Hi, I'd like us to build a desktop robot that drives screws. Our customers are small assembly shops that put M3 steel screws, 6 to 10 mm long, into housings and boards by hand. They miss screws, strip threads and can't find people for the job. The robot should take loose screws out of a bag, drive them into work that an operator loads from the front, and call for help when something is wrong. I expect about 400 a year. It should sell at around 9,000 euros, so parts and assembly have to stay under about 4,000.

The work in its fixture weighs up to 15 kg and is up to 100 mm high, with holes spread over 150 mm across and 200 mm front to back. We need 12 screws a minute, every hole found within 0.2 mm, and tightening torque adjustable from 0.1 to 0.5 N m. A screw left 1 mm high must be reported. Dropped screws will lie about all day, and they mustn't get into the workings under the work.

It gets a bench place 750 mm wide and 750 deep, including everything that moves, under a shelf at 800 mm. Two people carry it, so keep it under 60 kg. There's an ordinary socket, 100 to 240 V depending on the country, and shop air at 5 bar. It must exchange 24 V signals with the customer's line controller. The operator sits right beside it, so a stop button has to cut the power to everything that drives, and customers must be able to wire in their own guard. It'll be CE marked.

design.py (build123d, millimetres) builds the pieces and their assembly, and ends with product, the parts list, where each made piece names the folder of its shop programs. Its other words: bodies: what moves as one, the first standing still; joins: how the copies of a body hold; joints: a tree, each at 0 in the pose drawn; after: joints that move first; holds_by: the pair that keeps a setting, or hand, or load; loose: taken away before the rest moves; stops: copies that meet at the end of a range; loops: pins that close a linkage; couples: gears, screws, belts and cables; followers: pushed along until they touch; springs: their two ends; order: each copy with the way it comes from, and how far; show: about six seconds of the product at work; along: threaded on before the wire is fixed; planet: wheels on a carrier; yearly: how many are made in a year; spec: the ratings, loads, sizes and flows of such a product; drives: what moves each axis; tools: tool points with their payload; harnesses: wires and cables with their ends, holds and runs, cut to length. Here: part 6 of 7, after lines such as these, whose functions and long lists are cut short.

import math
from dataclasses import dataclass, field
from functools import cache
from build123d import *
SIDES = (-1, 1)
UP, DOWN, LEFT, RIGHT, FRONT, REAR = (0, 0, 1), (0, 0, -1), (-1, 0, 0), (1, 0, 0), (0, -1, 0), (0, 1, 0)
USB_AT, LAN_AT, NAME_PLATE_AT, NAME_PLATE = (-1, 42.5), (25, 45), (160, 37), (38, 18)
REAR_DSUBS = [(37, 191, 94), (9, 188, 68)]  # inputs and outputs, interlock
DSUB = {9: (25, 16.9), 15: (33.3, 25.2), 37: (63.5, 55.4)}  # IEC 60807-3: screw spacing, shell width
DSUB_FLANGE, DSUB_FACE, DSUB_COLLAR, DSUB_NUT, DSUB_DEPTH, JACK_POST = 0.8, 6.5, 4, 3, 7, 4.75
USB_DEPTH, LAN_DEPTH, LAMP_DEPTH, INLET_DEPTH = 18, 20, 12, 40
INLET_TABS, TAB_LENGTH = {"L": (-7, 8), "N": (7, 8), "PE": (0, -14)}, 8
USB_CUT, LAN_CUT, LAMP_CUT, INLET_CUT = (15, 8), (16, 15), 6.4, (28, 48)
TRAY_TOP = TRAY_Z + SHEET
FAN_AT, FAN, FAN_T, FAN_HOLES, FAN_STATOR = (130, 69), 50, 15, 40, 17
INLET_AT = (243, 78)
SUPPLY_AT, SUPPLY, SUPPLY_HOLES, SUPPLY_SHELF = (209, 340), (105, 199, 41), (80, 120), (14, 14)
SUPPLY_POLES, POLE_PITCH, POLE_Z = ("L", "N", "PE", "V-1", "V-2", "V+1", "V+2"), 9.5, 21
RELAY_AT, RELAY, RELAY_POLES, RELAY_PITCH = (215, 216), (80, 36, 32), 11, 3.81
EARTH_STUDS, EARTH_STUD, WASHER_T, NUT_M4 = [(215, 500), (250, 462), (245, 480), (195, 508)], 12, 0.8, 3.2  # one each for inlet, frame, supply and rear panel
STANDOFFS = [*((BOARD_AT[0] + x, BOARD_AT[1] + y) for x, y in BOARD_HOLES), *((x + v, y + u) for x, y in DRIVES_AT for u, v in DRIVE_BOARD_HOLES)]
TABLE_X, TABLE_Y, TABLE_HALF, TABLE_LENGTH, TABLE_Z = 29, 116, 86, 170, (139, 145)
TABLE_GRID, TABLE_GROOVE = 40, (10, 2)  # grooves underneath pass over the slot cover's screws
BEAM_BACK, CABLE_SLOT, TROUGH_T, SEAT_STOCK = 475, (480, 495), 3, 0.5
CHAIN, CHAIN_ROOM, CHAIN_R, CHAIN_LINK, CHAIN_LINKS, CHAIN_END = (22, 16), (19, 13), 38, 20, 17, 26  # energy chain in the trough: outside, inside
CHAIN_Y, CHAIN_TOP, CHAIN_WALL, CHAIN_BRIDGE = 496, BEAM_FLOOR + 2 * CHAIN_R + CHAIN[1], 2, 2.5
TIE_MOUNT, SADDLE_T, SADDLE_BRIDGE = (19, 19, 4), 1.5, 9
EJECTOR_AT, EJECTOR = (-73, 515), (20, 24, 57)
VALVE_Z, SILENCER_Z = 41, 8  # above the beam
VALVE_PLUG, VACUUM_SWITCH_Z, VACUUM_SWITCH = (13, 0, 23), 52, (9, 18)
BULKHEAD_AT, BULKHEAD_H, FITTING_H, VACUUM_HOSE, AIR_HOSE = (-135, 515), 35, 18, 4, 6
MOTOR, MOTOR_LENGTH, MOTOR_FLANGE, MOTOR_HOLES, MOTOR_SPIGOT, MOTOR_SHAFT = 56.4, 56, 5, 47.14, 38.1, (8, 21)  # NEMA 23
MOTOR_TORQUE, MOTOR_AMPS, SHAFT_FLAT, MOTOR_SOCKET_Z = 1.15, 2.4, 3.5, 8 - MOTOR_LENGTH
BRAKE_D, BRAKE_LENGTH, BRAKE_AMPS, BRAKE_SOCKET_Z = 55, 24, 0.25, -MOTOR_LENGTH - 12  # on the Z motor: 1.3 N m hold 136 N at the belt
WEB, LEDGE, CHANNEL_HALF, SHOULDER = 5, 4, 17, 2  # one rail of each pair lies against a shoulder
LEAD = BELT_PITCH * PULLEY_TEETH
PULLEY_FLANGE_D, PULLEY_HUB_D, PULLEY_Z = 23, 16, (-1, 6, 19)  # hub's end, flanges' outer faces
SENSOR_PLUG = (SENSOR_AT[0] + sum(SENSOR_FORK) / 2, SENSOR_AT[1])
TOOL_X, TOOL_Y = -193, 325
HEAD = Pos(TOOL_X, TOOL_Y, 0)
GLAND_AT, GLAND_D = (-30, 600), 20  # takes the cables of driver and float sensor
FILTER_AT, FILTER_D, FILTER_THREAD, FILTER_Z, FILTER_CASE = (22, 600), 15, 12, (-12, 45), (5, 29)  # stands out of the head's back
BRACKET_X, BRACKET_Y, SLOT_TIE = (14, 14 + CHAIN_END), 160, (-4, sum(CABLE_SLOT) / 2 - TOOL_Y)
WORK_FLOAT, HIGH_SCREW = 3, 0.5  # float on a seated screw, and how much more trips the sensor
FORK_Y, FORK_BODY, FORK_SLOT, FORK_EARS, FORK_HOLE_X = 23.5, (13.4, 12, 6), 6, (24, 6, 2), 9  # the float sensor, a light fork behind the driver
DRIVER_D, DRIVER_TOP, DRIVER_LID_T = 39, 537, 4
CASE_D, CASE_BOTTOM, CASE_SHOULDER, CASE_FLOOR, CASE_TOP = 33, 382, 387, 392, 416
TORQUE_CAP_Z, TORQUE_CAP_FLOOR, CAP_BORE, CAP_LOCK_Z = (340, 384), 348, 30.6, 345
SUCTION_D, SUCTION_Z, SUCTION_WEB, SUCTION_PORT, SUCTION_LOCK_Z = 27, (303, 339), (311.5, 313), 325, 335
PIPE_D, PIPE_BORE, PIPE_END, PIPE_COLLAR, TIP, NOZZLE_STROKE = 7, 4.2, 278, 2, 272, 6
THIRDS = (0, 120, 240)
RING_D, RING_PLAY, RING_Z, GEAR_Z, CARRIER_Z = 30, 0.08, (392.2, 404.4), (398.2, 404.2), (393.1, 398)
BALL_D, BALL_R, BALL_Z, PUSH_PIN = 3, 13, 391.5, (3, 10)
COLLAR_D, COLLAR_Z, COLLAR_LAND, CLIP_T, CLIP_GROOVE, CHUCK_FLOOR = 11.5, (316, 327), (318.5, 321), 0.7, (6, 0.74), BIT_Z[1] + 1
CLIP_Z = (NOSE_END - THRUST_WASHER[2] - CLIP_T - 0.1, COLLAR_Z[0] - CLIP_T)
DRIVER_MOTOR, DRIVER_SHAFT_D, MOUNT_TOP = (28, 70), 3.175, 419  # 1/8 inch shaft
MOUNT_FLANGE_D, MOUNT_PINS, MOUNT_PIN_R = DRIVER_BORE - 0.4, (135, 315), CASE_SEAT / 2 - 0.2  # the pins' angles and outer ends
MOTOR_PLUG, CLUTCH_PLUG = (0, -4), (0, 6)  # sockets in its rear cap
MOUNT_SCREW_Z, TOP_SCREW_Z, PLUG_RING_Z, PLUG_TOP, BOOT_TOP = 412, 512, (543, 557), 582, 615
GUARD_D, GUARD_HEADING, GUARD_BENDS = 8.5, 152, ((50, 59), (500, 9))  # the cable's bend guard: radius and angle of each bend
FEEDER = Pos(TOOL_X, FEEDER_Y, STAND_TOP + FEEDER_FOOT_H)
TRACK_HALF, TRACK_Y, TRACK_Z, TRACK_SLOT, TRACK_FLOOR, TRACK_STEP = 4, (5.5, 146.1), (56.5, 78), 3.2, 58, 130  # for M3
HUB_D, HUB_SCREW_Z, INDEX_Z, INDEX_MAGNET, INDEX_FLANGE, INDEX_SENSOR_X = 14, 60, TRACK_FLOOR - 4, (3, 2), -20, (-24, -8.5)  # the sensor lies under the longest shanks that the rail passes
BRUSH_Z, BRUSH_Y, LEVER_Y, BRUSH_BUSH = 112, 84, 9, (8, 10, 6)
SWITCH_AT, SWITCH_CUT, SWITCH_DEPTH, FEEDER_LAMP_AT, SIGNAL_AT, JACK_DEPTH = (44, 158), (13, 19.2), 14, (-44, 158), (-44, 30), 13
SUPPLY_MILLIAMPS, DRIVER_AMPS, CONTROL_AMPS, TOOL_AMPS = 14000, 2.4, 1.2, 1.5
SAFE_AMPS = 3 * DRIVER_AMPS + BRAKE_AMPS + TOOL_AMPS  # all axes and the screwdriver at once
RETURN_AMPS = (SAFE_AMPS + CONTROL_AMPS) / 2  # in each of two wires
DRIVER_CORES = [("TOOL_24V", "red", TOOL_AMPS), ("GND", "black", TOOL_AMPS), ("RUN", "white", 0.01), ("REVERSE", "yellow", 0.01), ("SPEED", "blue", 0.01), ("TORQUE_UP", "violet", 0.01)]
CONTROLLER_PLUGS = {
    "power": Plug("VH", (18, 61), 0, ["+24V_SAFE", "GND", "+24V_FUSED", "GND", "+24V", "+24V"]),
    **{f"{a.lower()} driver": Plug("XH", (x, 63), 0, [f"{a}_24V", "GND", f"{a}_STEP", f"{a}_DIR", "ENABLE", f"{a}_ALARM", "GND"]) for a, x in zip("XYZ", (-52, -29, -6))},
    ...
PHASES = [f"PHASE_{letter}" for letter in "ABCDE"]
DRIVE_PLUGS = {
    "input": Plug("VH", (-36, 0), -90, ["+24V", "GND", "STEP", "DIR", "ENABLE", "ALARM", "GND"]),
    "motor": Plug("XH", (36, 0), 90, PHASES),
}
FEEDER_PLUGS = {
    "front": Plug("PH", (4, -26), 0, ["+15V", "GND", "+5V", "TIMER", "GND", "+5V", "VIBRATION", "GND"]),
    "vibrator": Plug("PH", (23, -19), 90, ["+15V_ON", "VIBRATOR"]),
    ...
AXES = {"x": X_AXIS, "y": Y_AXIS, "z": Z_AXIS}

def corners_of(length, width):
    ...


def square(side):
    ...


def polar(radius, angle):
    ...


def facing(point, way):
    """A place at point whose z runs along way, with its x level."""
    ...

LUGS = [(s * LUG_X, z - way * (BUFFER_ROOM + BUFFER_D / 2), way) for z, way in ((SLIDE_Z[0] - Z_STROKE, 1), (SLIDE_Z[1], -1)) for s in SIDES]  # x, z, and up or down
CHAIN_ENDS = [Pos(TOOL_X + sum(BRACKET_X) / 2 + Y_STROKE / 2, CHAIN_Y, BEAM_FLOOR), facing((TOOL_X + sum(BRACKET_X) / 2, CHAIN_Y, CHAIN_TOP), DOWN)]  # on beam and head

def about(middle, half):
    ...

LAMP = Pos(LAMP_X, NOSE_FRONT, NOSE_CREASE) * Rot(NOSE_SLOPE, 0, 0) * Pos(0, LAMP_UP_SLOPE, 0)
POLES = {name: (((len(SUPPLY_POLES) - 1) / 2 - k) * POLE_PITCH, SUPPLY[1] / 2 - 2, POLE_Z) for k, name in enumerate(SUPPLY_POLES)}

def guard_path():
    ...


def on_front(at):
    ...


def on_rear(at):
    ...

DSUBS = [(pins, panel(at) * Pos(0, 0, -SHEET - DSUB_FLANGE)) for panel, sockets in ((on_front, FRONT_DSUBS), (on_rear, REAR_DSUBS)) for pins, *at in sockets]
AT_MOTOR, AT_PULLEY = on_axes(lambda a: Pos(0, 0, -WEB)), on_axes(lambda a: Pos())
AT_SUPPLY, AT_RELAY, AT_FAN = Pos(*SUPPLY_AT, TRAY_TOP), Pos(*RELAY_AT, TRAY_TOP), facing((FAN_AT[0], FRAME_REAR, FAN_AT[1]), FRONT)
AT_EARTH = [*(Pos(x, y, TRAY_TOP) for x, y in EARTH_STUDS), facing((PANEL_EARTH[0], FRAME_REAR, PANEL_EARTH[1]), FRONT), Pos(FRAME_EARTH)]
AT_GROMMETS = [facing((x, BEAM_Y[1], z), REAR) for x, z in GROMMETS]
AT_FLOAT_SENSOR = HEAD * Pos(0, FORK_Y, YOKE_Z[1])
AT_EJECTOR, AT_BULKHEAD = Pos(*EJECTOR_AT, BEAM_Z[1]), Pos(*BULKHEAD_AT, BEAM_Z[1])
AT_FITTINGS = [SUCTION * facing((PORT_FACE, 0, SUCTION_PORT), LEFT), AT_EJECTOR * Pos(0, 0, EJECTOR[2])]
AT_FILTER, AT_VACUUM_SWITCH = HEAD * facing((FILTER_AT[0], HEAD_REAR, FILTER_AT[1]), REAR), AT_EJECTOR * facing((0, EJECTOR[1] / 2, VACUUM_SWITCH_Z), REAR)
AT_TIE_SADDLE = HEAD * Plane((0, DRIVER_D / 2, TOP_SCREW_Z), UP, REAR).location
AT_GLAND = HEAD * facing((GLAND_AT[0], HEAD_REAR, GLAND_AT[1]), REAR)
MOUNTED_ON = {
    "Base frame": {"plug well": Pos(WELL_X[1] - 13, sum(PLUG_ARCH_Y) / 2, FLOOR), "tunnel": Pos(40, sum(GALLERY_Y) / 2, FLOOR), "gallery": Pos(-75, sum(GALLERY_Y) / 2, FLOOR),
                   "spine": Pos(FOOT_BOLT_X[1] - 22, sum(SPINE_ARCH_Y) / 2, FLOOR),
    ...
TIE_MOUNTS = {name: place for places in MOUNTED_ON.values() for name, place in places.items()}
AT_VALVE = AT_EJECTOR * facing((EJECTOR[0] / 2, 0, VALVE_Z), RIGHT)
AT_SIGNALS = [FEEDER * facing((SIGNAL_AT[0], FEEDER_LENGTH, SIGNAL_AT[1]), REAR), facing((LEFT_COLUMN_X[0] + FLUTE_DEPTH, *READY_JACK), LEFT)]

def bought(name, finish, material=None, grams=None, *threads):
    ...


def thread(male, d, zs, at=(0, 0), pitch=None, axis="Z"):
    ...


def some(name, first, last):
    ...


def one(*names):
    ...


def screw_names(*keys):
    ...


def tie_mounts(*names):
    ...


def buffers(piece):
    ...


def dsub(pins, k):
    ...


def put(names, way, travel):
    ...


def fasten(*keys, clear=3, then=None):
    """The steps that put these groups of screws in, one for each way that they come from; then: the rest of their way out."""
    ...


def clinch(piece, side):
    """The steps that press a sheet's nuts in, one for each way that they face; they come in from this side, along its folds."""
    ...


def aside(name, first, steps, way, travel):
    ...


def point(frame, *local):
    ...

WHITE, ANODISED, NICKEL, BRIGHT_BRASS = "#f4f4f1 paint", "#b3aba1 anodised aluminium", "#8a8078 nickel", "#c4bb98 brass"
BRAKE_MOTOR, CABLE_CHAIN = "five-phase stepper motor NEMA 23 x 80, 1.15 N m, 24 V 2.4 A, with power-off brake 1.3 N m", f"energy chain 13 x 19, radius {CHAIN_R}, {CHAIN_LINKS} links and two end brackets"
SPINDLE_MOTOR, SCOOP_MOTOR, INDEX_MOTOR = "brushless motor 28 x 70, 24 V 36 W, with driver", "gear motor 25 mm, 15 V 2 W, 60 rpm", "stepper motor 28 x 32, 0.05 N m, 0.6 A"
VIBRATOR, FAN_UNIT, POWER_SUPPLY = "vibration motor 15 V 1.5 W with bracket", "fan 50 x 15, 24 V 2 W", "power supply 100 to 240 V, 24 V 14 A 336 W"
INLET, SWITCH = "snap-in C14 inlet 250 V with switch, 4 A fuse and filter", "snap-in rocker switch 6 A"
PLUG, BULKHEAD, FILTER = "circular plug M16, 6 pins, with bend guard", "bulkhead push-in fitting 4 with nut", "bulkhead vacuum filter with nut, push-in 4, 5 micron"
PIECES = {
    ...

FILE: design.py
    "Brake motor": bought(BRAKE_MOTOR, "black paint", "steel", 1060),
    "Brake motor shaft": bought(BRAKE_MOTOR, "steel", "steel", 28),
    "Drive pulley": bought("timing pulley 3M, 20 teeth, bore 8", "aluminium", "aluminium", 10, *(thread(False, 3, (PULLEY_HUB_D / 2, 4), (0, sum(PULLEY_Z[:2]) / 2), axis=a) for a in "XY")),
    "Idler pulley": bought("timing idler 3M, 20 teeth, bore 11", "aluminium", "aluminium", 6),
    "Bearing spacer": bought("inner-ring spacer 5 x 6.8 x 3", "steel", "steel", 0.4),
    "Long belt": bought("timing belt 1035-3M-9, glass cord", "black rubber", "rubber", 24),
    "Short belt": bought("timing belt 537-3M-9, glass cord", "black rubber", "rubber", 12),
    "Long spring post": bought("spring post M4 x 28", "steel", "steel", 7, thread(True, 4, (0, -6))),
    "Short spring post": bought("spring post M4 x 5.5", "steel", "steel", 2, thread(True, 4, (0, -6))),
    "Balance spring": bought("extension spring 1 x 10 x 217, 0.07 N/mm, initial tension 4 N", "steel", "spring steel", 35),  # 860 MPa in the hooks at full stroke
    "Float spring": bought("compression spring 1.2 x 14 x 23, 1.9 N/mm", "blackened steel", "spring steel", 3),
    "Clutch spring": bought("compression spring 2.25 x 24 x 30.2, 7.25 N/mm", "steel", "spring steel", 11),  # 4 to 33 N as the balls lift, over the cap's four turns: 0.07 to 0.56 N m by the notches' slope alone
    "Nozzle spring": bought("compression spring 0.6 x 8.5 x 24, 0.45 N/mm", "steel", "spring steel", 0.4),  # 2.9 N at rest, against the vacuum's 2.3 N
    "Chuck spring": bought("compression spring 0.5 x 9.5 x 14, 0.2 N/mm", "steel", "spring steel", 0.2),
    "Ball bush": bought("linear ball bush LM8", "steel", "steel", 14),
    "Flanged bush": bought("sintered bronze flanged bush 8 x 10 x 10", "bronze", "bronze", 3),
    "Plain bush": bought("sintered bronze bush 8 x 10 x 10", "bronze", "bronze", 2),
    "Thrust washer": bought("bronze thrust washer 8 x 12 x 1, PTFE faced", "bronze", "bronze", 0.5),
    "Brush bush": bought("sintered bronze bush 8 x 10 x 6", "bronze", "bronze", 1),
    "Bit": bought("cross-point bit 1, half-moon shank 4 x 52", "steel", "steel", 3.5),
    "Driver motor": bought(SPINDLE_MOTOR, "black paint", "steel", 216, *(thread(False, 3, (0, 5), (0, s * 9.5)) for s in SIDES)),
    "Driver motor shaft": bought(SPINDLE_MOTOR, "steel", "steel", 4),
    "Scoop motor": bought(SCOOP_MOTOR, "zinc steel", "steel", 90, *(thread(False, 3, (0, -5), (s * 8.5, 0)) for s in SIDES)),
    "Scoop motor shaft": bought(SCOOP_MOTOR, "steel", "steel", 3),
    "Disc motor": bought(INDEX_MOTOR, "black paint", "steel", 103, *(thread(False, 2.5, (0, -3.5), at) for at in square(23))),
    "Disc motor shaft": bought(INDEX_MOTOR, "steel", "steel", 7),
    "Brush": bought("nylon strip brush 40 x 28", "black plastic", "PA6", 4, *(thread(False, 3, (3, 10), (0, BRUSH_Y + s * 15), axis="Y") for s in SIDES)),
    "Vibrator": bought(VIBRATOR, "zinc steel", "steel", 17),
    "Vibrator weight": bought(VIBRATOR, "brass", "brass", 6.5),
    "Home sensor": bought("slotted photo sensor 24 V", "black plastic", "PBT", 3),
    "Clutch sensor": bought("gear-tooth Hall sensor 24 V", "black plastic", "PBT", 0.3),
    "Index sensor": bought("Hall sensor M5 x 0.5 with nut, 5 V", "chrome", "brass", 1.5, thread(True, 5, (0, INDEX_SENSOR_X[1] - INDEX_SENSOR_X[0]), pitch=0.5)),
    "Pickup sensor": bought("light-beam sensor head 5 V", "black plastic", "PBT", 1),
    "Float sensor": bought("slotted photo sensor 24 V, slot 6, repeats to 0.03", "black plastic", "PBT", 1.5),
    "Lamp": bought("snap-in LED lamp 6.4 mm, green, 20 mA", "#2fa86b plastic", "PC", 1),
    "USB socket": bought("snap-in USB-A panel socket", "#6f6c6a plastic", "PBT", 6),
    "USB dust cap": bought("dust cap for USB-A", "#d8dade rubber", "silicone", 0.8),
    "LAN socket": bought("snap-in RJ45 panel socket", "#6f6c6a plastic", "PBT", 7),
    **{f"Socket {pins} way": bought(f"D-sub socket, {pins} pins", "zinc steel", "steel", pins // 2 + 3, *(thread(False, 3, (DSUB_FLANGE, -DSUB_NUT), (s * spacing / 2, 0)) for s in SIDES))
       for pins, (spacing, _) in DSUB.items()},
    **{f"Insulator {pins} way": bought(f"D-sub socket, {pins} pins", "black plastic", "PBT", pins / 10) for pins in DSUB},
    "Jack post": bought("D-sub jack post 4-40 with M3 stud", "chrome", "brass", 1, thread(True, 3, (0, -5))),
    "Mains inlet": bought(INLET, "black plastic", "PA6", 74),
    "Mains rocker": bought(INLET, "black plastic", "PA6", 1),
    "Fan rotor": bought(FAN_UNIT, "black plastic", "PBT", 8),
    "Fan": bought(FAN_UNIT, "black plastic", "PBT", 24, *(thread(False, 4, (0, FAN_T), at) for at in square(FAN_HOLES))),  # its holes come plain, and the screws form their threads
    "Supply terminals": bought(POWER_SUPPLY, "black plastic", "PA66", 20),
    "Power supply": bought(POWER_SUPPLY, "aluminium", "aluminium", 930, *(thread(False, 3, (0, 6), at) for at in corners_of(*SUPPLY_HOLES))),
    "Safety relay": bought("two-channel safety relay 24 V, monitored reset, two guided contacts of 16 A in series", "yellow plastic", "PC", 130),
    "Driver socket": bought("circular socket M16, 6 pins", "blackened steel", "zinc", 12, thread(True, 16, (0, -9), pitch=1), thread(True, 16, (6, 14), pitch=1)),
    "Driver plug": bought(PLUG, "white plastic", "PA6", 10),
    "Plug ring": bought(PLUG, "zinc steel", "zinc", 14, thread(False, 16, (PLUG_RING_Z[0], PLUG_RING_Z[0] + 8), pitch=1)),
    "Cable guard": bought(PLUG, "black plastic", "PA6", 6),
    "Cable gland": bought("cable gland M20 with split insert", "black plastic", "PA6", 10, thread(True, GLAND_D, (0, -8), pitch=1.5)),
    "Tie mount": bought("self-adhesive cable tie mount 19 x 19", "white plastic", "PA66", 0.8),
    "Board rest": bought("self-adhesive nylon board rest 18 x 18 x 8.5", "white plastic", "PA66", 1.1),
    "Tie saddle": bought("cable tie saddle for an M3 screw", "black plastic", "PA66", 0.4),
    "Air fitting": bought("push-in fitting 6, M5", BRIGHT_BRASS, "brass", 6, thread(True, 5, (0, -4))),
    "Vacuum fitting": bought("push-in fitting 4, M5", BRIGHT_BRASS, "brass", 5, thread(True, 5, (0, -4))),
    "Vacuum filter": bought(FILTER, "white plastic", "PBT", 8, thread(True, FILTER_THREAD, (FILTER_Z[0], 0), pitch=1)),
    "Filter nut": bought(FILTER, "white plastic", "PBT", 1, thread(False, FILTER_THREAD, (0, 6), pitch=1)),
    "Vacuum switch": bought("vacuum sensor M5, 24 V, switching output", "#9a9c9f plastic", "PBT", 4, thread(True, 5, (0, -4))),
    "Filter case": bought(FILTER, "clear", "PC", 1),
    "Bulkhead fitting": bought(BULKHEAD, "black plastic", "PBT", 6, thread(True, 12, (-9, 8), pitch=1)),
    "Bulkhead nut": bought(BULKHEAD, "#c0392b plastic", "PBT", 1, thread(False, 12, (0, 6), pitch=1)),
    "Gland nut": bought("gland lock nut M20", "black plastic", "PA6", 1.3, thread(False, GLAND_D, (0, 6), pitch=1.5)),
    "Ejector": bought("vacuum ejector with filter, nozzle 1, 5 bar", "#9a9c9f paint", "aluminium", 70, thread(False, 5, (EJECTOR[2], EJECTOR[2] - 5)),
                      thread(False, 5, (EJECTOR[0] / 2, 4), (0, SILENCER_Z), axis="X"),
                      *(thread(False, 5, (EJECTOR[1] / 2, EJECTOR[1] / 2 - 5), (0, z), axis="Y") for z in (VALVE_Z, VACUUM_SWITCH_Z)),
                      *(thread(False, 3, (0, 6), (s * 6, -4)) for s in SIDES), *(thread(False, 3, (EJECTOR[0] / 2, 3), (s * 6, VALVE_Z - 19), axis="X") for s in SIDES)),
    "Solenoid valve": bought("solenoid valve 3/2, 24 V 2 W", "#23252d plastic", "PA6", 70),
    "Silencer": bought("silencer M5", "black plastic", "HDPE", 4, thread(True, 5, (0, -4))),
    "Feeder switch": bought(SWITCH, "black plastic", "PA6", 4),
    "Feeder rocker": bought(SWITCH, "black plastic", "PA6", 1),
    "Feeder jack": bought("DC socket 5.5 x 2.1, M8", "black plastic", "PA6", 3, thread(True, 8, (0, -8), pitch=0.5)),
    "Signal jack": bought("jack socket 3.5, M6", "black plastic", "PA6", 0.8, thread(True, 6, (0, -8), pitch=0.5)),
    "Feeder plug": bought("DC plug 5.5 x 2.1", "black plastic", "PVC", 3),
    "Trimmer": bought("panel trimmer 10k, M6", "blackened steel", "brass", 2, thread(True, 6, (0, -6), pitch=0.5)),
    "Feeder connector": bought("junction connector 15 V 3 A, 4 pins", "black plastic", "PA6", 14),
}


def axis_parts(name):
    """The copies of one belt axis: what stays, what travels, and what turns with the motor or the idler."""
    k = "xyz".index(name) + 1
    rails = some("Short rail", 1, 2) if name == "z" else some("Long rail", 2 * k - 1, 2 * k)
    belt = "Short belt-1" if name == "z" else f"Long belt-{k}"
    blocks = some("Guide block", 4 * k - 3, 4 * k)
    motor = one("Brake motor", "Brake motor shaft") if name == "z" else [f"Axis motor-{k}", f"Axis motor shaft-{k}"]
    own, fixings = lambda *names: [f"{n}-{k}" for n in names], lambda *keys: screw_names(*(f"{name} {key}" for key in keys))
    return {"k": k, "rails": rails, "belt": belt, "blocks": blocks, "motor": motor,
            "stays": [*rails, belt, motor[0], *some("Bearing inner ring", 2 * k - 1, 2 * k), *own("Bearing spacer", "Idler block", "Idler pin", "Jack anchor", "Home sensor"),
                      *fixings("rails", "motor", "idler", "anchor", "jack", "sensor")],
            "travels": [*blocks, *own("Belt clamp", "Clamp plate", "Home flag"), *fixings("clamp plate", "flag", "clamp", "blocks")],
            "pulley": [motor[1], *own("Drive pulley"), *fixings("pulley")],
            "idler": [*own("Idler pulley"), *some("Bearing outer ring", 2 * k - 1, 2 * k)]}


PARTS = {name: axis_parts(name) for name in AXES}
CARRIERS = {"x": ("frame", "table"), "y": ("frame", "head"), "z": ("head", "slide")}


def guide_steps(name):
    axis, parts = AXES[name], PARTS[name]
    return [put(parts["rails"], axis.way(UP), 50), *fasten(f"{name} rails"), put(parts["blocks"][2:], axis.way(LEFT), 200),
            put(parts["blocks"][:2], axis.way(LEFT), 140)]


def motor_steps(name, more=()):
    k = PARTS[name]["k"]
    return [{"put": PARTS[name]["motor"]}, put(f"Drive pulley-{k}", AXES[name].way(UP), 25), *fasten(f"{name} pulley"), *more]


def sensor_steps(name):
    return [put(f"Home sensor-{PARTS[name]['k']}", AXES[name].way(UP), 50), *fasten(f"{name} sensor")]


def belt_steps(name):
    axis, k = AXES[name], PARTS[name]["k"]
    out, back = axis.way(UP), axis.way(DOWN)
    bearings = [put([f"Bearing outer ring-{n}", f"Bearing inner ring-{n}"], way, 10) for n, way in ((2 * k - 1, back), (2 * k, out))]
    clamp = [put(f"Home flag-{k}", axis.way(FRONT), 10), *fasten(f"{name} flag"), put(f"Clamp plate-{k}", axis.way(REAR), 10), *fasten(f"{name} clamp plate")]
    return [*aside(f"{name} idler", [f"Idler pulley-{k}"], [bearings[0], put(f"Bearing spacer-{k}", out, 15), bearings[1], put(f"Idler pin-{k}", out, 25), put(f"Idler block-{k}", back, 20)], out, 60),
            *fasten(f"{name} idler"), put(f"Jack anchor-{k}", out, 50), *fasten(f"{name} anchor"),
            {"put": [PARTS[name]["belt"]], "in_place": "wound"},  # the endless belt is looped over both pulleys while the idler is slack
            *fasten(f"{name} jack"), *aside(f"{name} clamp", [f"Belt clamp-{k}"], clamp, out, 50)]


FEEDER_STEPS = [
    put(some("Spacer", 1, 4), UP, 10), put("Feeder board-1", UP, 10), *fasten("feeder board"),
    *aside("scoop", one("Scoop wall"), [
        put(one("Scoop motor", "Scoop motor shaft", "Brush bush"), REAR, 20), put(tie_mounts("scoop wall"), FRONT, 12), *fasten("scoop motor"), put("Scoop pinion-1", FRONT, 12),
        *aside("scoop wheel", one("Scoop wheel"), [put(some("Magnet", 1, 3), REAR, 6), put("Crank pin-1", FRONT, 10)], FRONT, 25), put("Idler pin-4", FRONT, 25)], UP, 30),
    put("Rail carrier-1", FRONT, 130), put("Chute-1", LEFT, 10), *fasten("chute"), put("Hopper ramp-1", LEFT, 30), *fasten("ramp"),
    *aside("hopper", one("Hopper"), clinch("Hopper", REAR), REAR, 110),
    *aside("brush", one("Brush shaft"), [put("Brush-1", DOWN, 10), *fasten("brush")], REAR, 130), put("Brush lever-1", FRONT, 10), put("Lever washer-1", FRONT, 10), *fasten("lever"),
    *aside("gate", one("Gate wall"), [
        put("Brush bush-2", FRONT, 8), put("Gate plate-1", FRONT, 8),
        put(["Hold down plate-1", *some("Cover spacer", 1, 2)], REAR, 8), *fasten("gate", "hold down")], REAR, 90), *fasten("walls"),
    put("Tall leaf-1", FRONT, 20), put("Short leaf-1", REAR, 25), *fasten("tall leaf", "short leaf"), *({"put": screw_names("leaf feet")[k::2], "path": [(0, 0, 7), (s * 80, 0, 0)]} for k, s in enumerate(SIDES)),
    put(one("Vibrator", "Vibrator weight"), RIGHT, 20), *fasten("vibrator"),
    *aside("escapement", one("Disc motor", "Disc motor shaft"), [
        put("Disc bracket-1", UP, 65), *fasten("disc motor"), *aside("hub", one("Disc hub"), [put("Index magnet-1", LEFT, 6), put("Disc pin-1", UP, 12)], UP, 20), *fasten("hub"),
        put("Index sensor-1", LEFT, 20), put("Escapement disc-1", UP, 10), *fasten("disc")], REAR, 40),
    *fasten("disc bracket"),
    *aside("socket cover", one("Socket cover"), [
        *clinch("Socket cover", LEFT), put(["Feeder jack-1", *some("Trimmer", 1, 2)], FRONT, 18), put(["Jack nut-1", *some("Panel nut", 1, 2)], REAR, 35), *fasten("ground")], FRONT, 40), *fasten("socket cover"),
    *aside("step cover", one("Step cover"), [
        *clinch("Step cover", LEFT), put(["Feeder switch-1", "Feeder rocker-1", "Lamp-2", *some("Disc guide", 1, 2)], UP, 20), put(some("Guide washer", 1, 6), UP, 10), *fasten("disc guides"),
        put(some("Pickup sensor", 1, 2), UP, 10), *fasten("eyes"), put("Signal jack-1", REAR, 18), put(["Panel nut-3", *tie_mounts("step cover")], FRONT, 60)], UP, 90), *fasten("step cover", "step top"),
    put("Left feeder side-1", LEFT, 20), put("Right feeder side-1", RIGHT, 20), *fasten("feeder sides", "hopper"), put("Hopper lid-1", UP, 10),
]
ORDER = [
    {"put": one("Base frame")}, put(some("Rubber foot", 1, 4), DOWN, 12), put(some("Dowel", 1, 2), RIGHT, 10), put(some("Dowel", 3, 4), UP, 10),
    put(tie_mounts("plug well", "gallery", "spine"), UP, 110), {"put": tie_mounts("tunnel"), "path": [(0, 0, 12), (70, 0, 0), (0, 0, 100)]},
    {"put": tie_mounts("bed low", "bed front", "bed middle", "bed rear"), "path": [(20, 0, 0), (0, 0, 100)]},
    {"group": "x motor", "steps": motor_steps("x", [put("Motor plate-1", UP, 30), *fasten("x motor"), *sensor_steps("x")])}, put("@x motor", UP, 100), *fasten("motor plate"),
    *guide_steps("x"), *belt_steps("x"),
    *aside("tail plate", one("Tail plate"), [put(buffers("Tail plate"), FRONT, 10)], REAR, 30), *fasten("tail"), put("Tail guard-1", REAR, 50), *fasten("tail guard"),
    *aside("control tray", one("Control tray"), [
        *clinch("Control tray", LEFT), put([*some("Earth stud", 1, 4), *some("Standoff", 1, len(STANDOFFS))], DOWN, 15),
        put([*one("Power supply", "Supply terminals", "Safety relay"), *some("Board rest", 1, 3), *tie_mounts(*MOUNTED_ON["Control tray"])], UP, 20),
        *fasten("supply", "relay"), put(["Controller board-1", *some("Drive board", 1, 3)], UP, 40), *fasten("board"), put("Earth lock washer-3", UP, 20), put("Earth nut-3", UP, 20),
        *aside("rear panel", one("Rear panel"), [put("Earth stud-5", REAR, 15), put([*dsub(37, 1), *dsub(9, 2)], FRONT, 20), put(some("Jack post", 7, 10), REAR, 10)], REAR, 25),
        *fasten("tray"), put(one("Fan", "Fan rotor"), UP, 80), *fasten("fan"), put(one("Mains inlet", "Mains rocker"), REAR, 55),
        put("Earth lock washer-5", FRONT, 14), *(put([f"Earth {piece}-{k}" for k in (1, 2, 4)], UP, 20) for piece in ("lock washer", "nut")), put("Earth nut-5", FRONT, 14)], REAR, 540),
    *fasten("rear panel"), put("Earth lock washer-6", UP, 25), *fasten("frame earth"),
    put(one("Left cheek", "Right cheek"), FRONT, 40), *fasten("left cheek", "right cheek"),
    *aside("front panel", one("Front panel"), [
        put([*dsub(9, 1), *dsub(15, 1), *dsub(15, 2), *tie_mounts("usb", "lan")], REAR, 90), put(one("USB socket", "LAN socket", "Name plate"), FRONT, 30),
        put([*some("Jack post", 1, 6), "USB dust cap-1"], FRONT, 10), put("Lamp-1", tuple(LAMP.z_axis.direction), 20)], FRONT, 100), *fasten("front panel"),
    put("Right column-1", RIGHT, 30), *fasten("right column"),
    *aside("left column", one("Left column"), [put("Signal jack-2", LEFT, 18), put("Column foot-1", DOWN, 20), *fasten("left column")], UP, 30), *fasten("column foot"),
    put(some("Dowel", 5, 6), UP, 10), put("Beam-1", UP, 30), *fasten("beam"), put([*tie_mounts("trough"), "Chain end-1"], UP, 110), *fasten("chain foot"), put("Cable chain-1", UP, 110),
    put(PARTS["y"]["rails"], LEFT, 540), *fasten("y rails"),
    {"group": "y motor", "steps": motor_steps("y")}, put("@y motor", REAR, 100), *fasten("y motor"),
    *sensor_steps("y"), *belt_steps("y"),
    *aside("carriage", one("Carriage"), [put(PARTS["y"]["blocks"], REAR, 10), *fasten("y blocks")], LEFT, 140), *fasten("y clamp"),
    *aside("right beam cap", one("Right beam cap"), [put(some("Buffer post", 1, 2), LEFT, 10), put(buffers("Buffer post"), LEFT, 10)], RIGHT, 60), *fasten("right web"), put("Face cover-1", LEFT, 600),
    *aside("head", one("Z frame"), [
        *guide_steps("z"),
        {"group": "z motor", "steps": motor_steps("z")}, put("@z motor", REAR, 40), *fasten("z motor"), put(tie_mounts("z frame"), REAR, 10),
        *sensor_steps("z"), *belt_steps("z"),
        put("Z slide-1", FRONT, 30), *fasten("z blocks", "z clamp"),
        *(step for k, (buffer, (*_, way)) in enumerate(zip(buffers("Buffer lug"), LUGS), 1) for step in aside(f"buffer lug {k}", [f"Buffer lug-{k}"], [put(buffer, (0, 0, way), 10)], FRONT, 40)),
        *fasten("lugs"),
        put([*some("Long spring post", 1, 2), *some("Short spring post", 1, 2)], FRONT, 25), put(some("Balance spring", 1, 2), FRONT, 20),
        *aside("head back", one("Head back"), [
            *clinch("Head back", LEFT), *aside("cable bracket", one("Cable bracket"), [*clinch("Cable bracket", RIGHT), put("Chain end-2", DOWN, 10), *fasten("chain top")], DOWN, 10),
            *fasten("cable bracket"), put(one("Cable gland", "Vacuum filter", "Filter case"), REAR, 15), put([*one("Gland nut", "Filter nut"), *tie_mounts("head")], FRONT, 25)], REAR, 100),
        *fasten("head back")], UP, 120), *fasten("head"),
    *aside("trough cover", one("Trough cover"), [
        put(one("Ejector", "Bulkhead fitting"), UP, 15), *fasten("ejector"), put(["Bulkhead nut-1", "Vacuum fitting-2"], UP, 40), put([*one("Air fitting", "Vacuum switch"), *some("Grommet", 1, 2)], REAR, 8),
        {"put": ["Bulkhead nut-2"], "path": [(0, 0, -7), (0, -50, 0)]}, put(one("Solenoid valve", "Silencer"), RIGHT, 10), *fasten("valve")], REAR, 40), *fasten("trough"),
    *aside("left beam cap", one("Left beam cap"), [put(buffers("Left beam cap"), RIGHT, 10)], LEFT, 30), *fasten("left web", "right beam cap", "left beam cap"),
    {"put": one("Deck cover"), "path": [(0, 0, 115), (0, -600, 0)]}, put(some("Deck lock washer", 1, 2), UP, 10), *fasten("deck", "deck strip"),
    put("Saddle-1", UP, 40), *fasten("x blocks", "x clamp"),
    *aside("slot cap", one("Slot cap"), [put(buffers("Slot cap"), REAR, 10)], UP, 20),
    {"put": ["Slot cover-1"], "path": [(0, 0, 20), (0, -650, 0)]}, *fasten("slot front", "slot rear"), put("Table-1", UP, 20), *fasten("table"),
    {"group": "service cover", "steps": [{"put": one("Service cover")}, *clinch("Service cover", REAR)]},
    {"put": ["@service cover"], "path": [(0, 0, 115), (0, -600, 0)]}, put(some("Deck lock washer", 3, 4), UP, 10), *fasten("service", "service front"),
    put("Head cover-1", FRONT, 150), *fasten("head cover"),
    *aside("holder", one("Tool plate"), [
        put([*some("Float rod", 1, 2), "Float target-1"], UP, 20), *fasten("rods", "target"), put(some("Stop collar", 1, 2), UP, 90),
        *aside("yoke", one("Yoke"), [put(some("Ball bush", 1, 2), DOWN, 30), put("Float sensor-1", UP, 10), *fasten("float sensor")], UP, 80),
        put(some("Float spring", 1, 2), UP, 35), put(some("Spring cap", 1, 2), UP, 30), put(some("Lock nut", 1, 2), UP, 12)], DOWN, 40), *fasten("tool plate", clear=10, then=(0, -480, 0)),
    *aside("driver", one("Gear case"), [
        put("Flanged bush-1", UP, 40), put("Plain bush-1", DOWN, 15),
        *aside("spindle", one("Spindle"), [put(some("Planet pin", 1, 3), UP, 10), put("Chuck pin-1", REAR, 12)], UP, 110), put("Thrust washer-1", DOWN, 25), put("Spindle clip-1", LEFT, 12),
        put("Bit-1", DOWN, 20), put("Chuck ball-1", LEFT, 12), put("Chuck spring-1", DOWN, 60), put("Chuck collar-1", DOWN, 60), put("Spindle clip-2", LEFT, 12),
        put("Pressure ring-1", DOWN, 110), put("Clutch spring-1", DOWN, 110), put("Torque cap-1", DOWN, 110), *fasten("cap lock", clear=8),
        put(some("Push pin", 1, 3), UP, 40), put(some("Clutch ball", 1, 3), UP, 30), put("Ring gear-1", UP, 30), put(some("Planet gear", 1, 3), UP, 25), put("Thrust race-1", UP, 20),
        *aside("driver motor", one("Driver motor", "Driver motor shaft"), [put("Sun gear-1", DOWN, 12), put("Motor mount-1", DOWN, 25), *fasten("driver motor"), put(one("Clutch sensor", "Race pin"), DOWN, 15)], UP, 25),
        *(put(f"Mount pin-{k}", (*polar(1, a), 0), 10) for k, a in enumerate(MOUNT_PINS, 1)),
        put("Driver housing-1", UP, 90), *fasten("motor mount"), *aside("driver top", one("Driver top"), [put("Driver socket-1", UP, 12)], UP, 40),
        put("Tie saddle-1", REAR, 8), put("Driver hatch-1", FRONT, 10), *fasten("driver top", "hatch"),
        put("Suction body-1", DOWN, 70), *fasten("suction lock"), put("Nozzle spring-1", DOWN, 40),
        *aside("nozzle", one("Nozzle guide"), [put("Vacuum pipe-1", UP, 35), put("Mouthpiece-1", DOWN, 10)], DOWN, 40)], FRONT, 60), *fasten("ears", clear=0.5, then=(0, -40, 0)),
    put("Vacuum fitting-1", tuple(AT_FITTINGS[0].z_axis.direction), 8), put(one("Driver plug", "Plug ring", "Cable guard"), UP, 12),
    *aside("feeder on stand", one("Feeder stand"), [
        *clinch("Feeder stand", FRONT), put(one("End stop", "Side stop", "Feeder connector"), UP, 20), *fasten("end stop", "side stop", "connector"), put(some("Feeder foot", 1, 4), UP, 20),
        *aside("feeder", one("Feeder base"), FEEDER_STEPS, UP, 30), *fasten("feeder feet"), put("Feeder plug-1", FRONT, 15)], FRONT, 380),
    *(put(some("Stand washer", 1, 4)[k::2], way, 20) for k, way in enumerate((FRONT, REAR))), *fasten("stand", clear=48, then=(620, 0, 0)),
    *aside("feeder rail", one("Feeder rail"), [put("Rail plate-1", FRONT, 10), *fasten("rail plate")], FRONT, 150), *fasten("rail lock"),
]

TOOL = (TOOL_X, TOOL_Y, TIP)

WORK_KG, TOOL_KG, THRUST, TIGHTENING_TORQUE = 15, 7, 50, 0.55
CLEAR_OF_FEEDER = 380  # z has its whole stroke where neither feeder nor table lies under the tool; the program sees to this, and no latch
CAP_TURNS, COLLAR_LIFT = [360 * (SUCTION_Z[1] - TORQUE_CAP_Z[0]), 360 * (CASE_SHOULDER - TORQUE_CAP_Z[1])], round(CLIP_Z[0] - COLLAR_Z[1], 1)
CLUTCH_LIFT, CLUTCH_STEP = round(BALL_Z + BALL_D / 2 - RING_Z[0], 1), THIRDS[1]
BELT_FORCE = round(MOTOR_TORQUE * 2000 * math.pi / LEAD)  # at a standstill
DRIVE_WATTS, TOP_SPEED, LOADED_SPEED = 43, {"x": 900, "y": 900, "z": 400}, 600  # at the belt; with the full payload X and Y keep to the lower speed
PICKUP_DROP, WORK_DROP = TIP - point(FEEDER, 0, 0, TRACK_Z[1])[2] - 1, TIP - TABLE_Z[1] - 3
WORK_PLACES = [(TOOL_Y - TABLE_Y + reach, TABLE_X - TOOL_X - reach) for reach in about(0, 1.5 * TABLE_GRID)]  # x and y axis over two corners of the table's grid
RUN_DOWN = 5 * 360  # the bit's turn until the screw's head seats


def pull(speed):
    """The force of an axis at this speed."""
    return min(BELT_FORCE, round(1000 * DRIVE_WATTS / speed))


def screw_cycle(done, x, y):
    """Fetches a screw, carries it to the work while the feeder brings the next, and drives it until the clutch slips."""
    count = done + 1
    tight = count * (RUN_DOWN + CLUTCH_STEP)
    moves = [({"z axis": PICKUP_DROP}, 0.3), ({"z axis": 0}, 0.2),
             ({"x axis": x, "y axis": y, "disc": count * 90, "scoop": count * 120, "vibrator": count * 720}, 0.7),
             ({"z axis": WORK_DROP - 12}, 0.4), ({"z axis": WORK_DROP, "spindle": tight - CLUTCH_STEP, "nozzle": 4, "float": WORK_FLOAT}, 0.5),
             ({"clutch": count * CLUTCH_STEP, "spindle": tight}, 0.2), ({"z axis": 0, "nozzle": 0, "float": 0}, 0.4), ({"x axis": 0, "y axis": 0}, 0.6)]
    return [{"move": move, "seconds": seconds} for move, seconds in moves]


def end(copy, by, frame, reach, **more):
    """A harness's end, reach along the z of the frame."""
    return {"on": copy, "by": by, "at": point(frame, 0, 0, reach), "out": tuple(frame.z_axis.direction), **more}


def socket(copy, by, at, out, row=None, **more):
    return {"on": copy, "by": by, "at": at, "out": out, **({"row": row} if row else {}), **more}


def mount(name, bundle):
    """A cable tie that holds a bundle of that diameter on a tie mount."""
    place = TIE_MOUNTS[name]
    return {"tie": tie_mounts(name)[0], "at": point(place, 0, 0, TIE_MOUNT[2] + bundle / 2), "along": tuple(place.x_axis.direction)}


def on_guard(share):
    """A tie that holds the float sensor's lead behind the bend guard, at this share of its length."""
    behind = Vector(*polar(GUARD_D / 2 + 1.5, GUARD_HEADING - 90))
    return {"tie": "Cable guard-1", "at": point(HEAD, *(guard_path() @ share + behind)), "along": tuple(guard_path() % share), "after": "Cable guard-1"}


def controller(plug, **more):
    return {"board": "Controller board-1", "ref": f"J{list(CONTROLLER_PLUGS).index(plug) + 1}", **more}


def drive_board(name, plug):
    return {"board": f"Drive board-{PARTS[name]['k']}", "ref": f"J{list(DRIVE_PLUGS).index(plug) + 1}", "keyed": "coloured housings"}


def feeder_loom(name, after, plug, units, runs, holds=None, **fitting):
    """From a plug of the feeder's board to units that take its pins in turn. units: each one's end, pins and amps; the runs' points are in the feeder's frame."""
    pins = [(unit, pin, amps) for unit, (_, count, amps) in units.items() for pin in range(count)]
    return {"name": name, "after": after, "holds": holds or {},
            "ends": {"board": {"board": "Feeder board-1", "ref": f"J{list(FEEDER_PLUGS).index(plug) + 1}", **fitting}, **{unit: entry[0] for unit, entry in units.items()}},
            "runs": [[point(FEEDER, *stop) if isinstance(stop, tuple) else stop for stop in run] for run in runs],
            "wires": [[net, f"board.{k}", f"{unit}.{pin + 1}", f"AWG26 {COLOURS[pin]}", amps] for k, (net, (unit, pin, amps)) in enumerate(zip(FEEDER_PLUGS[plug].nets, pins), 1)]}


def feeder_end(copy, at, out, by="lead", **more):
    return socket(copy, by, point(FEEDER, *at), out, **more)


def axis_ends(name, **early):
    """The sockets of an axis: its driver's output, its motor's rear cap, and under its home sensor."""
    axis, k = AXES[name], PARTS[name]["k"]
    return {f"{name} driver": drive_board(name, "motor"),
            f"{name} motor": socket(PARTS[name]["motor"][0], "JST XH 5", point(AT_MOTOR[k - 1], MOTOR / 2, 0, MOTOR_SOCKET_Z), axis.way(RIGHT), axis.way(REAR), **early),
            f"{name} home": socket(f"Home sensor-{k}", "JST ZH 3", point(axis.frame, *SENSOR_PLUG, -WEB), axis.way(DOWN), axis.way(REAR), **early)}


def driver_ends(name):
    """Supply and signals of an axis, on the controller and on its drive board."""
    return {f"{name} driver": controller(f"{name} driver", keyed="coloured housings"), f"{name} input": drive_board(name, "input")}


def pole(name):
    return socket("Supply terminals-1", "ferrule", point(AT_SUPPLY, *POLES[name]), REAR)


def motor_cable(name):
    cores = [[net, str(pin), str(pin), colour, MOTOR_AMPS] for pin, (net, colour) in enumerate(zip(PHASES, ("blue", "red", "orange", "white", "black")), 1)]
    return {"kind": "5x0.25 robot cable", "d": 4.6, "from": f"{name} driver", "to": f"{name} motor", "cores": cores}


def sensor_cable(plug, line, to, start="sensors"):
    first = CONTROLLER_PLUGS[plug].nets.index(line)
    cores = [[net, str(first + k), str(k + 1), colour, 0.02] for k, (net, colour) in enumerate((("+24V_SENSE", "brown"), (line, "black"), ("GND", "blue")))]
    return {"kind": "3x0.08 screened robot cable black", "d": 2.8, "from": start, "to": to, "cores": cores}


def leads(start, finish, size, *cores):
    """Wires from pin to like pin; cores: net, colour, amps."""
    return [[net, f"{start}.{pin}", f"{finish}.{pin}", f"{size} {colour}", amps] for pin, (net, colour, amps) in enumerate(cores, 1)]


def board_leads(table, plug, finish, size="AWG24", amps=0.1):
    """Wires from all pins of a board's plug to the like pins; the first two carry the supply."""
    return leads(plug, finish, size, *((net, COLOURS[k], amps if k < 2 else 0.01) for k, net in enumerate(table[plug].nets)))


def drive_leads(name):
    """Supply and signals from the controller to a drive board, which has its own names for the nets."""
    wires = board_leads(CONTROLLER_PLUGS, f"{name} driver", f"{name} input", "AWG22", DRIVER_AMPS)
    return [[net if net == there else f"{net}>{there}", *rest] for (net, *rest), there in zip(wires, DRIVE_PLUGS["input"].nets)]


def lug(stud, out):
    """The one ring lug on an earth stud."""
    place = AT_EARTH[stud - 1]
    return socket(f"Earth stud-{stud}", "ring M4", point(place, 0, 0, WASHER_T), out, tuple(place.z_axis.direction))


def ribbon(plug, copy, pins, place, after, *way, holds=None):
    """From a header on the controller to the D-sub that is crimped on its other end."""
    return {"name": f"{plug.capitalize()} ribbon", "after": after, "holds": holds or {},
            "ends": {"header": controller(plug, exit=FRONT, keyed="coloured housings"), "socket": end(copy, "lead", place * facing((0, 0, 0), DOWN), DSUB_DEPTH, row=RIGHT)},
            "runs": [["header", *way, "socket"]], "cables": [{"kind": f"ribbon {pins}-way", "from": "header", "to": "socket", "amps": 0.4}]}


HOSE, PE = {"kind": f"PU hose {VACUUM_HOSE} mm white", "d": VACUUM_HOSE}, "1.5 mm2 green-yellow"
GUARD_TIP = HEAD * facing(guard_path() @ 1, tuple(guard_path() % 1))
READY_CORES = [("SCREW_READY", "white"), ("GND", "blue")]
COLOURS = ("red", "black", "white", "yellow", "orange", "violet", "grey", "blue", "brown")
DRIVER_SOCKET = socket("Driver socket-1", "solder", point(HEAD, 0, 0, DRIVER_TOP - 9), DOWN, RIGHT,
                       pins={str(k + 1): point(HEAD, *polar(3, 60 * k), DRIVER_TOP - 9) for k in range(len(DRIVER_CORES))})
HARNESSES = [
    {"name": "Mains", "after": "Mains inlet-1",
     "ends": {"inlet": end("Mains inlet-1", "spade 6.3", on_rear(INLET_AT) * facing((0, INLET_TABS["L"][1], 0), DOWN), INLET_DEPTH,
                           pins={tab: point(on_rear(INLET_AT), *INLET_TABS[tab], -INLET_DEPTH) for tab in "LN"}),
              "supply": socket("Supply terminals-1", "ferrule", point(AT_SUPPLY * Pos(-POLE_PITCH / 2, 0), *POLES["L"]), REAR, pins={name: pole(name)["at"] for name in "LN"})},
     "runs": [["inlet", 62, "supply"]],
     "wires": [[net, f"inlet.{net}", f"supply.{net}", f"0.75 mm2 {colour} 600 V", 3] for net, colour in (("L", "brown"), ("N", "blue"))]},
    {"name": "Earth", "after": "Earth lock washer-1",
     "ends": {"inlet": end("Mains inlet-1", "spade 6.3", on_rear(INLET_AT) * facing((*INLET_TABS["PE"], 0), DOWN), INLET_DEPTH),
              "stud": lug(1, FRONT)},
     "runs": [["inlet", 85, (226, 464, 50), "stud"]], "wires": [["PE", "inlet.1", "stud.1", PE]]},
    {"name": "Bonding", "after": "Earth lock washer-3",
     "ends": {"supply": pole("PE"), "stud": lug(3, LEFT)},
     "runs": [["supply", 51, "stud"]], "wires": [["PE", "supply.1", "stud.1", PE]]},
    {"name": "Panel bonding", "after": "Earth lock washer-1",
     "ends": {"panel": lug(5, LEFT), "stud": lug(4, LEFT)},
     "runs": [["panel", 70, (168, 515, 44), "stud"]], "wires": [["PE", "panel.1", "stud.1", PE]]},
    {"name": "Frame bonding", "after": "Earth lock washer-1",
     "ends": {"stud": lug(2, RIGHT), "frame": socket(screw_names("frame earth")[0], "ring M4", point(AT_EARTH[-1], 0, 0, WASHER_T), LEFT, UP, after="Earth lock washer-6")},
     "runs": [["stud", 150, (268, 460, 58), (250, 430, 92), "frame"]], "wires": [["PE", "stud.1", "frame.1", PE]]},
    {"name": "X driver", "after": "Mains inlet-1", "ends": driver_ends("x"), "runs": [["x driver", 65, (116, 196, 72), "x input"]],
     "wires": drive_leads("x")},
    {"name": "Tray loom", "after": "Mains inlet-1",
     "ends": {**{name: pole(name) for name in SUPPLY_POLES[3:]}, **{plug: controller(plug) for plug in ("power", "relay", "fan", "interlock")},
              **driver_ends("y"), **driver_ends("z"), "safety": socket("Safety relay-1", "ferrule", point(AT_RELAY, 0, 0, RELAY[2]), UP, LEFT, pitch=RELAY_PITCH),
              "fan motor": socket("Fan-1", "lead", point(AT_FAN, FAN / 2, -14, FAN_T - 3), RIGHT), "guard": end("Socket 9 way-2", "solder", DSUBS[4][1] * facing((0, 0, 0), DOWN), DSUB_DEPTH, pitch=2.76)},
     "holds": {"front": mount("lane front", 9), "middle": mount("lane middle", 8), "rear": mount("lane rear", 7), "fork": {"at": (168, 206, 84), "along": (0.9, -0.3, 0.3)}},
     "runs": [["y driver", 100, (145, 205, 62), "front"], ["z driver", 105, (158, 205, 60), "front"],
              ["front", 90, (132, 288, 66), "y input"], ["front", 92, "middle"], ["middle", 90, (132, 378, 66), "z input"], ["middle", 107, "rear"],
              *(["rear", 75 + 11 * k, (165, 478, 42), name] for k, name in enumerate(SUPPLY_POLES[:2:-1])), ["rear", 80, (162, 495, 46), "fan motor"], ["rear", 98, "guard"],
              ["front", 90, "fork"], ["fork", 75, "power"], ["fork", 70, "safety"], ["fork", 90, "relay"], ["fork", 105, "fan"], ["fork", 110, "interlock"]],
     "wires": [["+24V", "V+1.1", "power.5", "AWG16 red", SAFE_AMPS], ["+24V_FUSED", "power.3", "safety.10", "AWG16 violet", SAFE_AMPS], ["+24V_SAFE", "safety.11", "power.1", "AWG16 orange", SAFE_AMPS],
               ["+24V", "V+2.1", "power.6", "AWG16 red", CONTROL_AMPS], ["GND", "V-1.1", "power.2", "AWG16 black", RETURN_AMPS], ["GND", "V-2.1", "power.4", "AWG16 black", RETURN_AMPS],
               *(wire for name in "yz" for wire in drive_leads(name)),
               *(wire for plug, unit in (("relay", "safety"), ("fan", "fan motor"), ("interlock", "guard")) for wire in board_leads(CONTROLLER_PLUGS, plug, unit))]},
    ribbon("user", "Socket 37 way-1", *DSUBS[3], "Mains inlet-1", 260, (REAR_DSUBS[0][1], 135, 80), (REAR_DSUBS[0][1], 215, 104), "front", 112, (REAR_DSUBS[0][1], 362, 81), "rear", 110,
           holds={name: {"by": "tape", "on": "Power supply-1", "at": (REAR_DSUBS[0][1], y, TRAY_TOP + SUPPLY[2] + 0.6), "along": REAR, "row": RIGHT} for name, y in (("front", 308), ("rear", 415))}),
    ribbon("pendant", "Socket 15 way-1", *DSUBS[0], "@front panel", 148, (209, 55, 72)),
    ribbon("switchbox", "Socket 15 way-2", *DSUBS[1], "@front panel", 133, (209, 45, 60)),
    ribbon("serial", "Socket 9 way-1", *DSUBS[2], "@front panel", 123, (209, 20, 40)),
    {"name": "USB lead", "after": "@front panel",
     "ends": {"board": controller("usb"), "panel": socket("USB socket-1", "lead", point(on_front(USB_AT), 0, USB_CUT[1] / 2, 4 - USB_DEPTH), UP)},
     "holds": {"tie": mount("usb", 3.8)}, "runs": [["panel", 144, (22, -50, 72), "tie", 142, "board"]], "cables": [{"kind": "USB cable", "d": 3.8, "from": "board", "to": "panel", "amps": 0.5}]},
    {"name": "LAN lead", "after": "@front panel",
     "ends": {"board": controller("lan", out=FRONT), "panel": socket("LAN socket-1", "lead", point(on_front(LAN_AT), LAN_CUT[0] / 2, 0, 4 - LAN_DEPTH), RIGHT)},
     "holds": {"tie": mount("lan", 4.5)}, "runs": [["panel", 76, "tie", 114, "board"]], "cables": [{"kind": "Cat6 cable", "d": 4.5, "from": "board", "to": "panel"}]},
    {"name": "Lamp lead", "after": "@front panel",
     "ends": {"lamp": controller("lamp"), "panel": end("Lamp-1", "lead", LAMP * facing((0, 0, 0), DOWN), LAMP_DEPTH)},
     "runs": [{"via": ["panel", 125, (231, 20, 72), "lamp"], "cover": "twisted"}], "wires": board_leads(CONTROLLER_PLUGS, "lamp", "panel", "AWG26", 0.02)},
    {"name": "Table axis", "after": "@control tray",
     "ends": {**axis_ends("x", after="Home sensor-1"), "sensors": controller("x home")},
     "holds": {"well": mount("plug well", 6.5), "bed": mount("bed low", 4.6)},
     "runs": [["x motor", 60, "well"], ["x home", 100, (31, 58.5, 66), (31, 72, 48), "well"], ["well", 115, (72, 97, 50), (86, 92, 76), "sensors"],
              ["well", 102, (80, 110, 40), "bed"], ["bed", 140, (92, 225, 66), (104, 262, 78), "x driver"]],
     "cables": [motor_cable("x"), sensor_cable("x home", "X_HOME", "x home")]},
    {"name": "Bridge", "after": "@head",
     "ends": {**axis_ends("y"), **axis_ends("z"), "screwdriver": controller("screwdriver"), "sensors": controller("bridge", fitted_in_place=True),
              "bulkhead": end("Bulkhead fitting-1", "fitting", AT_BULKHEAD * facing((0, 0, 0), DOWN), 9),
              "valve": socket("Solenoid valve-1", "JST PH 2", point(AT_VALVE, *VALVE_PLUG), REAR, RIGHT, fitted_in_place=True),
              "driver": end("Driver socket-1", "M17 6", GUARD_TIP, 0, drawn="Cable guard-1", fitted_in_place=True),
              "nozzle": end("Vacuum fitting-1", "fitting", AT_FITTINGS[0], FITTING_H),
              "float": end("Float sensor-1", "JST ZH 3", AT_FLOAT_SENSOR, FORK_BODY[2], row=RIGHT, fitted_in_place=True, keyed="label", after="Cable guard-1"),
              "brake": controller("brake"), "brake coil": socket("Brake motor-1", "JST PH 2", point(AT_MOTOR[2], MOTOR / 2, 0, BRAKE_SOCKET_Z), DOWN, RIGHT),
              "vacuum": controller("vacuum"), "vacuum switch": end("Vacuum switch-1", "JST ZH 3", AT_VACUUM_SWITCH, VACUUM_SWITCH[1], row=RIGHT, fitted_in_place=True),
              "filter in": end("Vacuum filter-1", "fitting", AT_FILTER, FILTER_Z[1]), "filter out": end("Vacuum filter-1", "fitting", AT_FILTER * facing((0, 0, 0), DOWN), -FILTER_Z[0]),
              "ready": end("Signal jack-2", "lead", AT_SIGNALS[1] * facing((0, 0, 0), DOWN), JACK_DEPTH)},
     "holds": {"bed front": mount("bed front", 10.5), "bed middle": mount("bed middle", 10.5), "bed rear": mount("bed rear", 12), "tray": {"at": (84, 487, 58), "along": (0.6, -0.7, 0.4)},
               "tunnel": mount("tunnel", 13), "gallery": mount("gallery", 13), "spine": mount("spine", 13), "column": {"at": (-206, 462, 100), "along": UP}, "riser": {"at": (-160, 496, 380), "along": RIGHT},
               "trough": mount("trough", 11.5), "head": mount("head", 11.5), "z frame": mount("z frame", 2.8),
               **{name: {"tie": f"Chain end-{k}", "at": point(place, 0, 0, CHAIN_BRIDGE + 11.5 / 2), "along": RIGHT} for k, (name, place) in enumerate(zip(("chain foot", "chain top"), CHAIN_ENDS), 1)},
               "slot": {"tie": "Cable bracket-1", "at": point(HEAD, *SLOT_TIE, CHAIN_TOP - 6), "along": RIGHT},
               "gland": {"by": "Cable gland-1", "at": point(AT_GLAND, 0, 0, 16), "along": REAR}, "fork": {"at": (-305, 391, 701), "along": (0.64, -0.74, -0.2)},
               **{f"grommet {k}": {"by": f"Grommet-{k}", "at": point(place, 0, 0, -TROUGH_T / 2), "along": REAR, "after": "@trough cover"} for k, place in enumerate(AT_GROMMETS, 1)},
               "filter fork": {"at": (-255, 570, 620), "along": (-0.85, 0.25, 0.46)}, "guard tip": on_guard(0.9), "guard root": on_guard(0.1),
               "saddle": {"tie": "Tie saddle-1", "at": point(AT_TIE_SADDLE, SADDLE_BRIDGE, 0, TIE_MOUNT[2] + 1.4), "along": UP, "after": "Cable guard-1"}},
     "runs": [["brake", 64, "bed front"], ["vacuum", 140, "bed front"], ["sensors", 100, "bed front"], ["screwdriver", 72, "bed front"], ["bed front", 121, "bed middle", 96, "bed rear", 88, "tray"],
              ["y driver", 74, (100, 378, 80), "bed rear"], ["z driver", 148, (118, 468, 80), (112, 490, 66), (88, 497, 42), "tunnel"],
              {"via": ["tray", 57, "tunnel", 116, "gallery", 110, "spine", 90, "column", 320, (-204, 475, 250), (-204, 492, 350), "riser", 92, "trough", 105, "chain foot"], "cover": "ties"},
              ["y motor", 140, (-135, 505, 410), (-125, 497, 388), "riser"], ["y home", 150, (-190, 485, 408), (-135, 488, 402), "riser"],
              ["valve", 110, (-40, 550, 468), "grommet 1", 150, (-60, 508, 415), (-110, 508, 390), "riser"],
              ["vacuum switch", 140, (-92, 570, 470), "grommet 2", 100, (-108, 500, 410), "riser"],
              ["bulkhead", 125, (-128, 513, 405), "trough"], ["ready", 82, (-212, 452, 150), "column"],
              {"via": ["chain foot", CHAIN_LINKS * CHAIN_LINK + CHAIN_END, "chain top"], "chain": True},
              ["chain top", 33, "slot", 76, (-217, 487, 463), "head"], ["head", 134, (-199, 465, 585), "z motor"], ["head", 105, (-212, 455, 540), "z frame", 75, (-197, 432, 612), "z home"],
              ["head", 140, (-222, 462, 575), "gland"], ["head", 130, (-198, 481, 580), "brake coil"],
              ["head", 135, (-200, 470, 555), (-175, 458, 585), "filter out"], ["filter in", 110, (-190, 572, 602), "filter fork"],
              {"via": ["gland", 78, "filter fork", 272, (-325, 545, 662), (-338, 480, 697), "fork", 37, "driver"], "cover": "sleeve"},
              ["fork", 465, (-281, 364, 639), (-297, 370, 546), (-315, 382, 417), (-301, 378, 359), (-265, 368, 328), "nozzle"],
              ["fork", 52, "guard tip", 108, "guard root", 112, "saddle", 126, point(HEAD, -8, FORK_Y - 2, 460), "float"]],
     "cables": [motor_cable("y"), motor_cable("z"), {**HOSE, "from": "bulkhead", "to": "filter out"}, {**HOSE, "from": "filter in", "to": "nozzle"},
                sensor_cable("bridge", "Y_HOME", "y home"), sensor_cable("bridge", "Z_HOME", "z home"), sensor_cable("bridge", "FLOAT", "float"), sensor_cable("vacuum", "VACUUM", "vacuum switch", "vacuum"),
                {"kind": "2x0.25 robot cable", "d": 3.4, "from": "brake", "to": "brake coil", "cores": [["Z_24V", "1", "1", "red", BRAKE_AMPS], ["BRAKE", "2", "2", "black", BRAKE_AMPS]]},
                {"kind": "2x0.14 cable", "d": 3, "from": "sensors", "to": "ready", "cores": [[net, str(11 + k), str(k), colour, 0.01] for k, (net, colour) in enumerate(READY_CORES, 1)]},
                {"kind": "2x0.14 cable", "d": 3, "from": "sensors", "to": "valve", "cores": [["+24V_SENSE", "10", "1", "red", 0.1], ["VALVE", "11", "2", "black", 0.1]]},
                {"kind": "6x0.25 robot cable", "d": 4.7, "from": "screwdriver", "to": "driver", "cores": [[net, str(pin), str(pin), colour, amps] for pin, (net, colour, amps) in enumerate(DRIVER_CORES, 1)]}]},
    # The socket is screwed into the driver's top with its pigtail soldered on and hanging free; the pigtail plugs into the motor as the top goes on.
    {"name": "Driver", "after": "Driver socket-1",
     "ends": {"motor": socket("Driver motor-1", "JST PH 6", point(HEAD, *MOTOR_PLUG, MOUNT_TOP + DRIVER_MOTOR[1]), UP, RIGHT), "socket": DRIVER_SOCKET},
     "runs": [["motor", 78, point(HEAD, 6, -6, 503), point(HEAD, 0, 7, 510), point(HEAD, -7, -3, 517), "socket"]],
     "wires": leads("motor", "socket", "AWG26 flex", *DRIVER_CORES)},
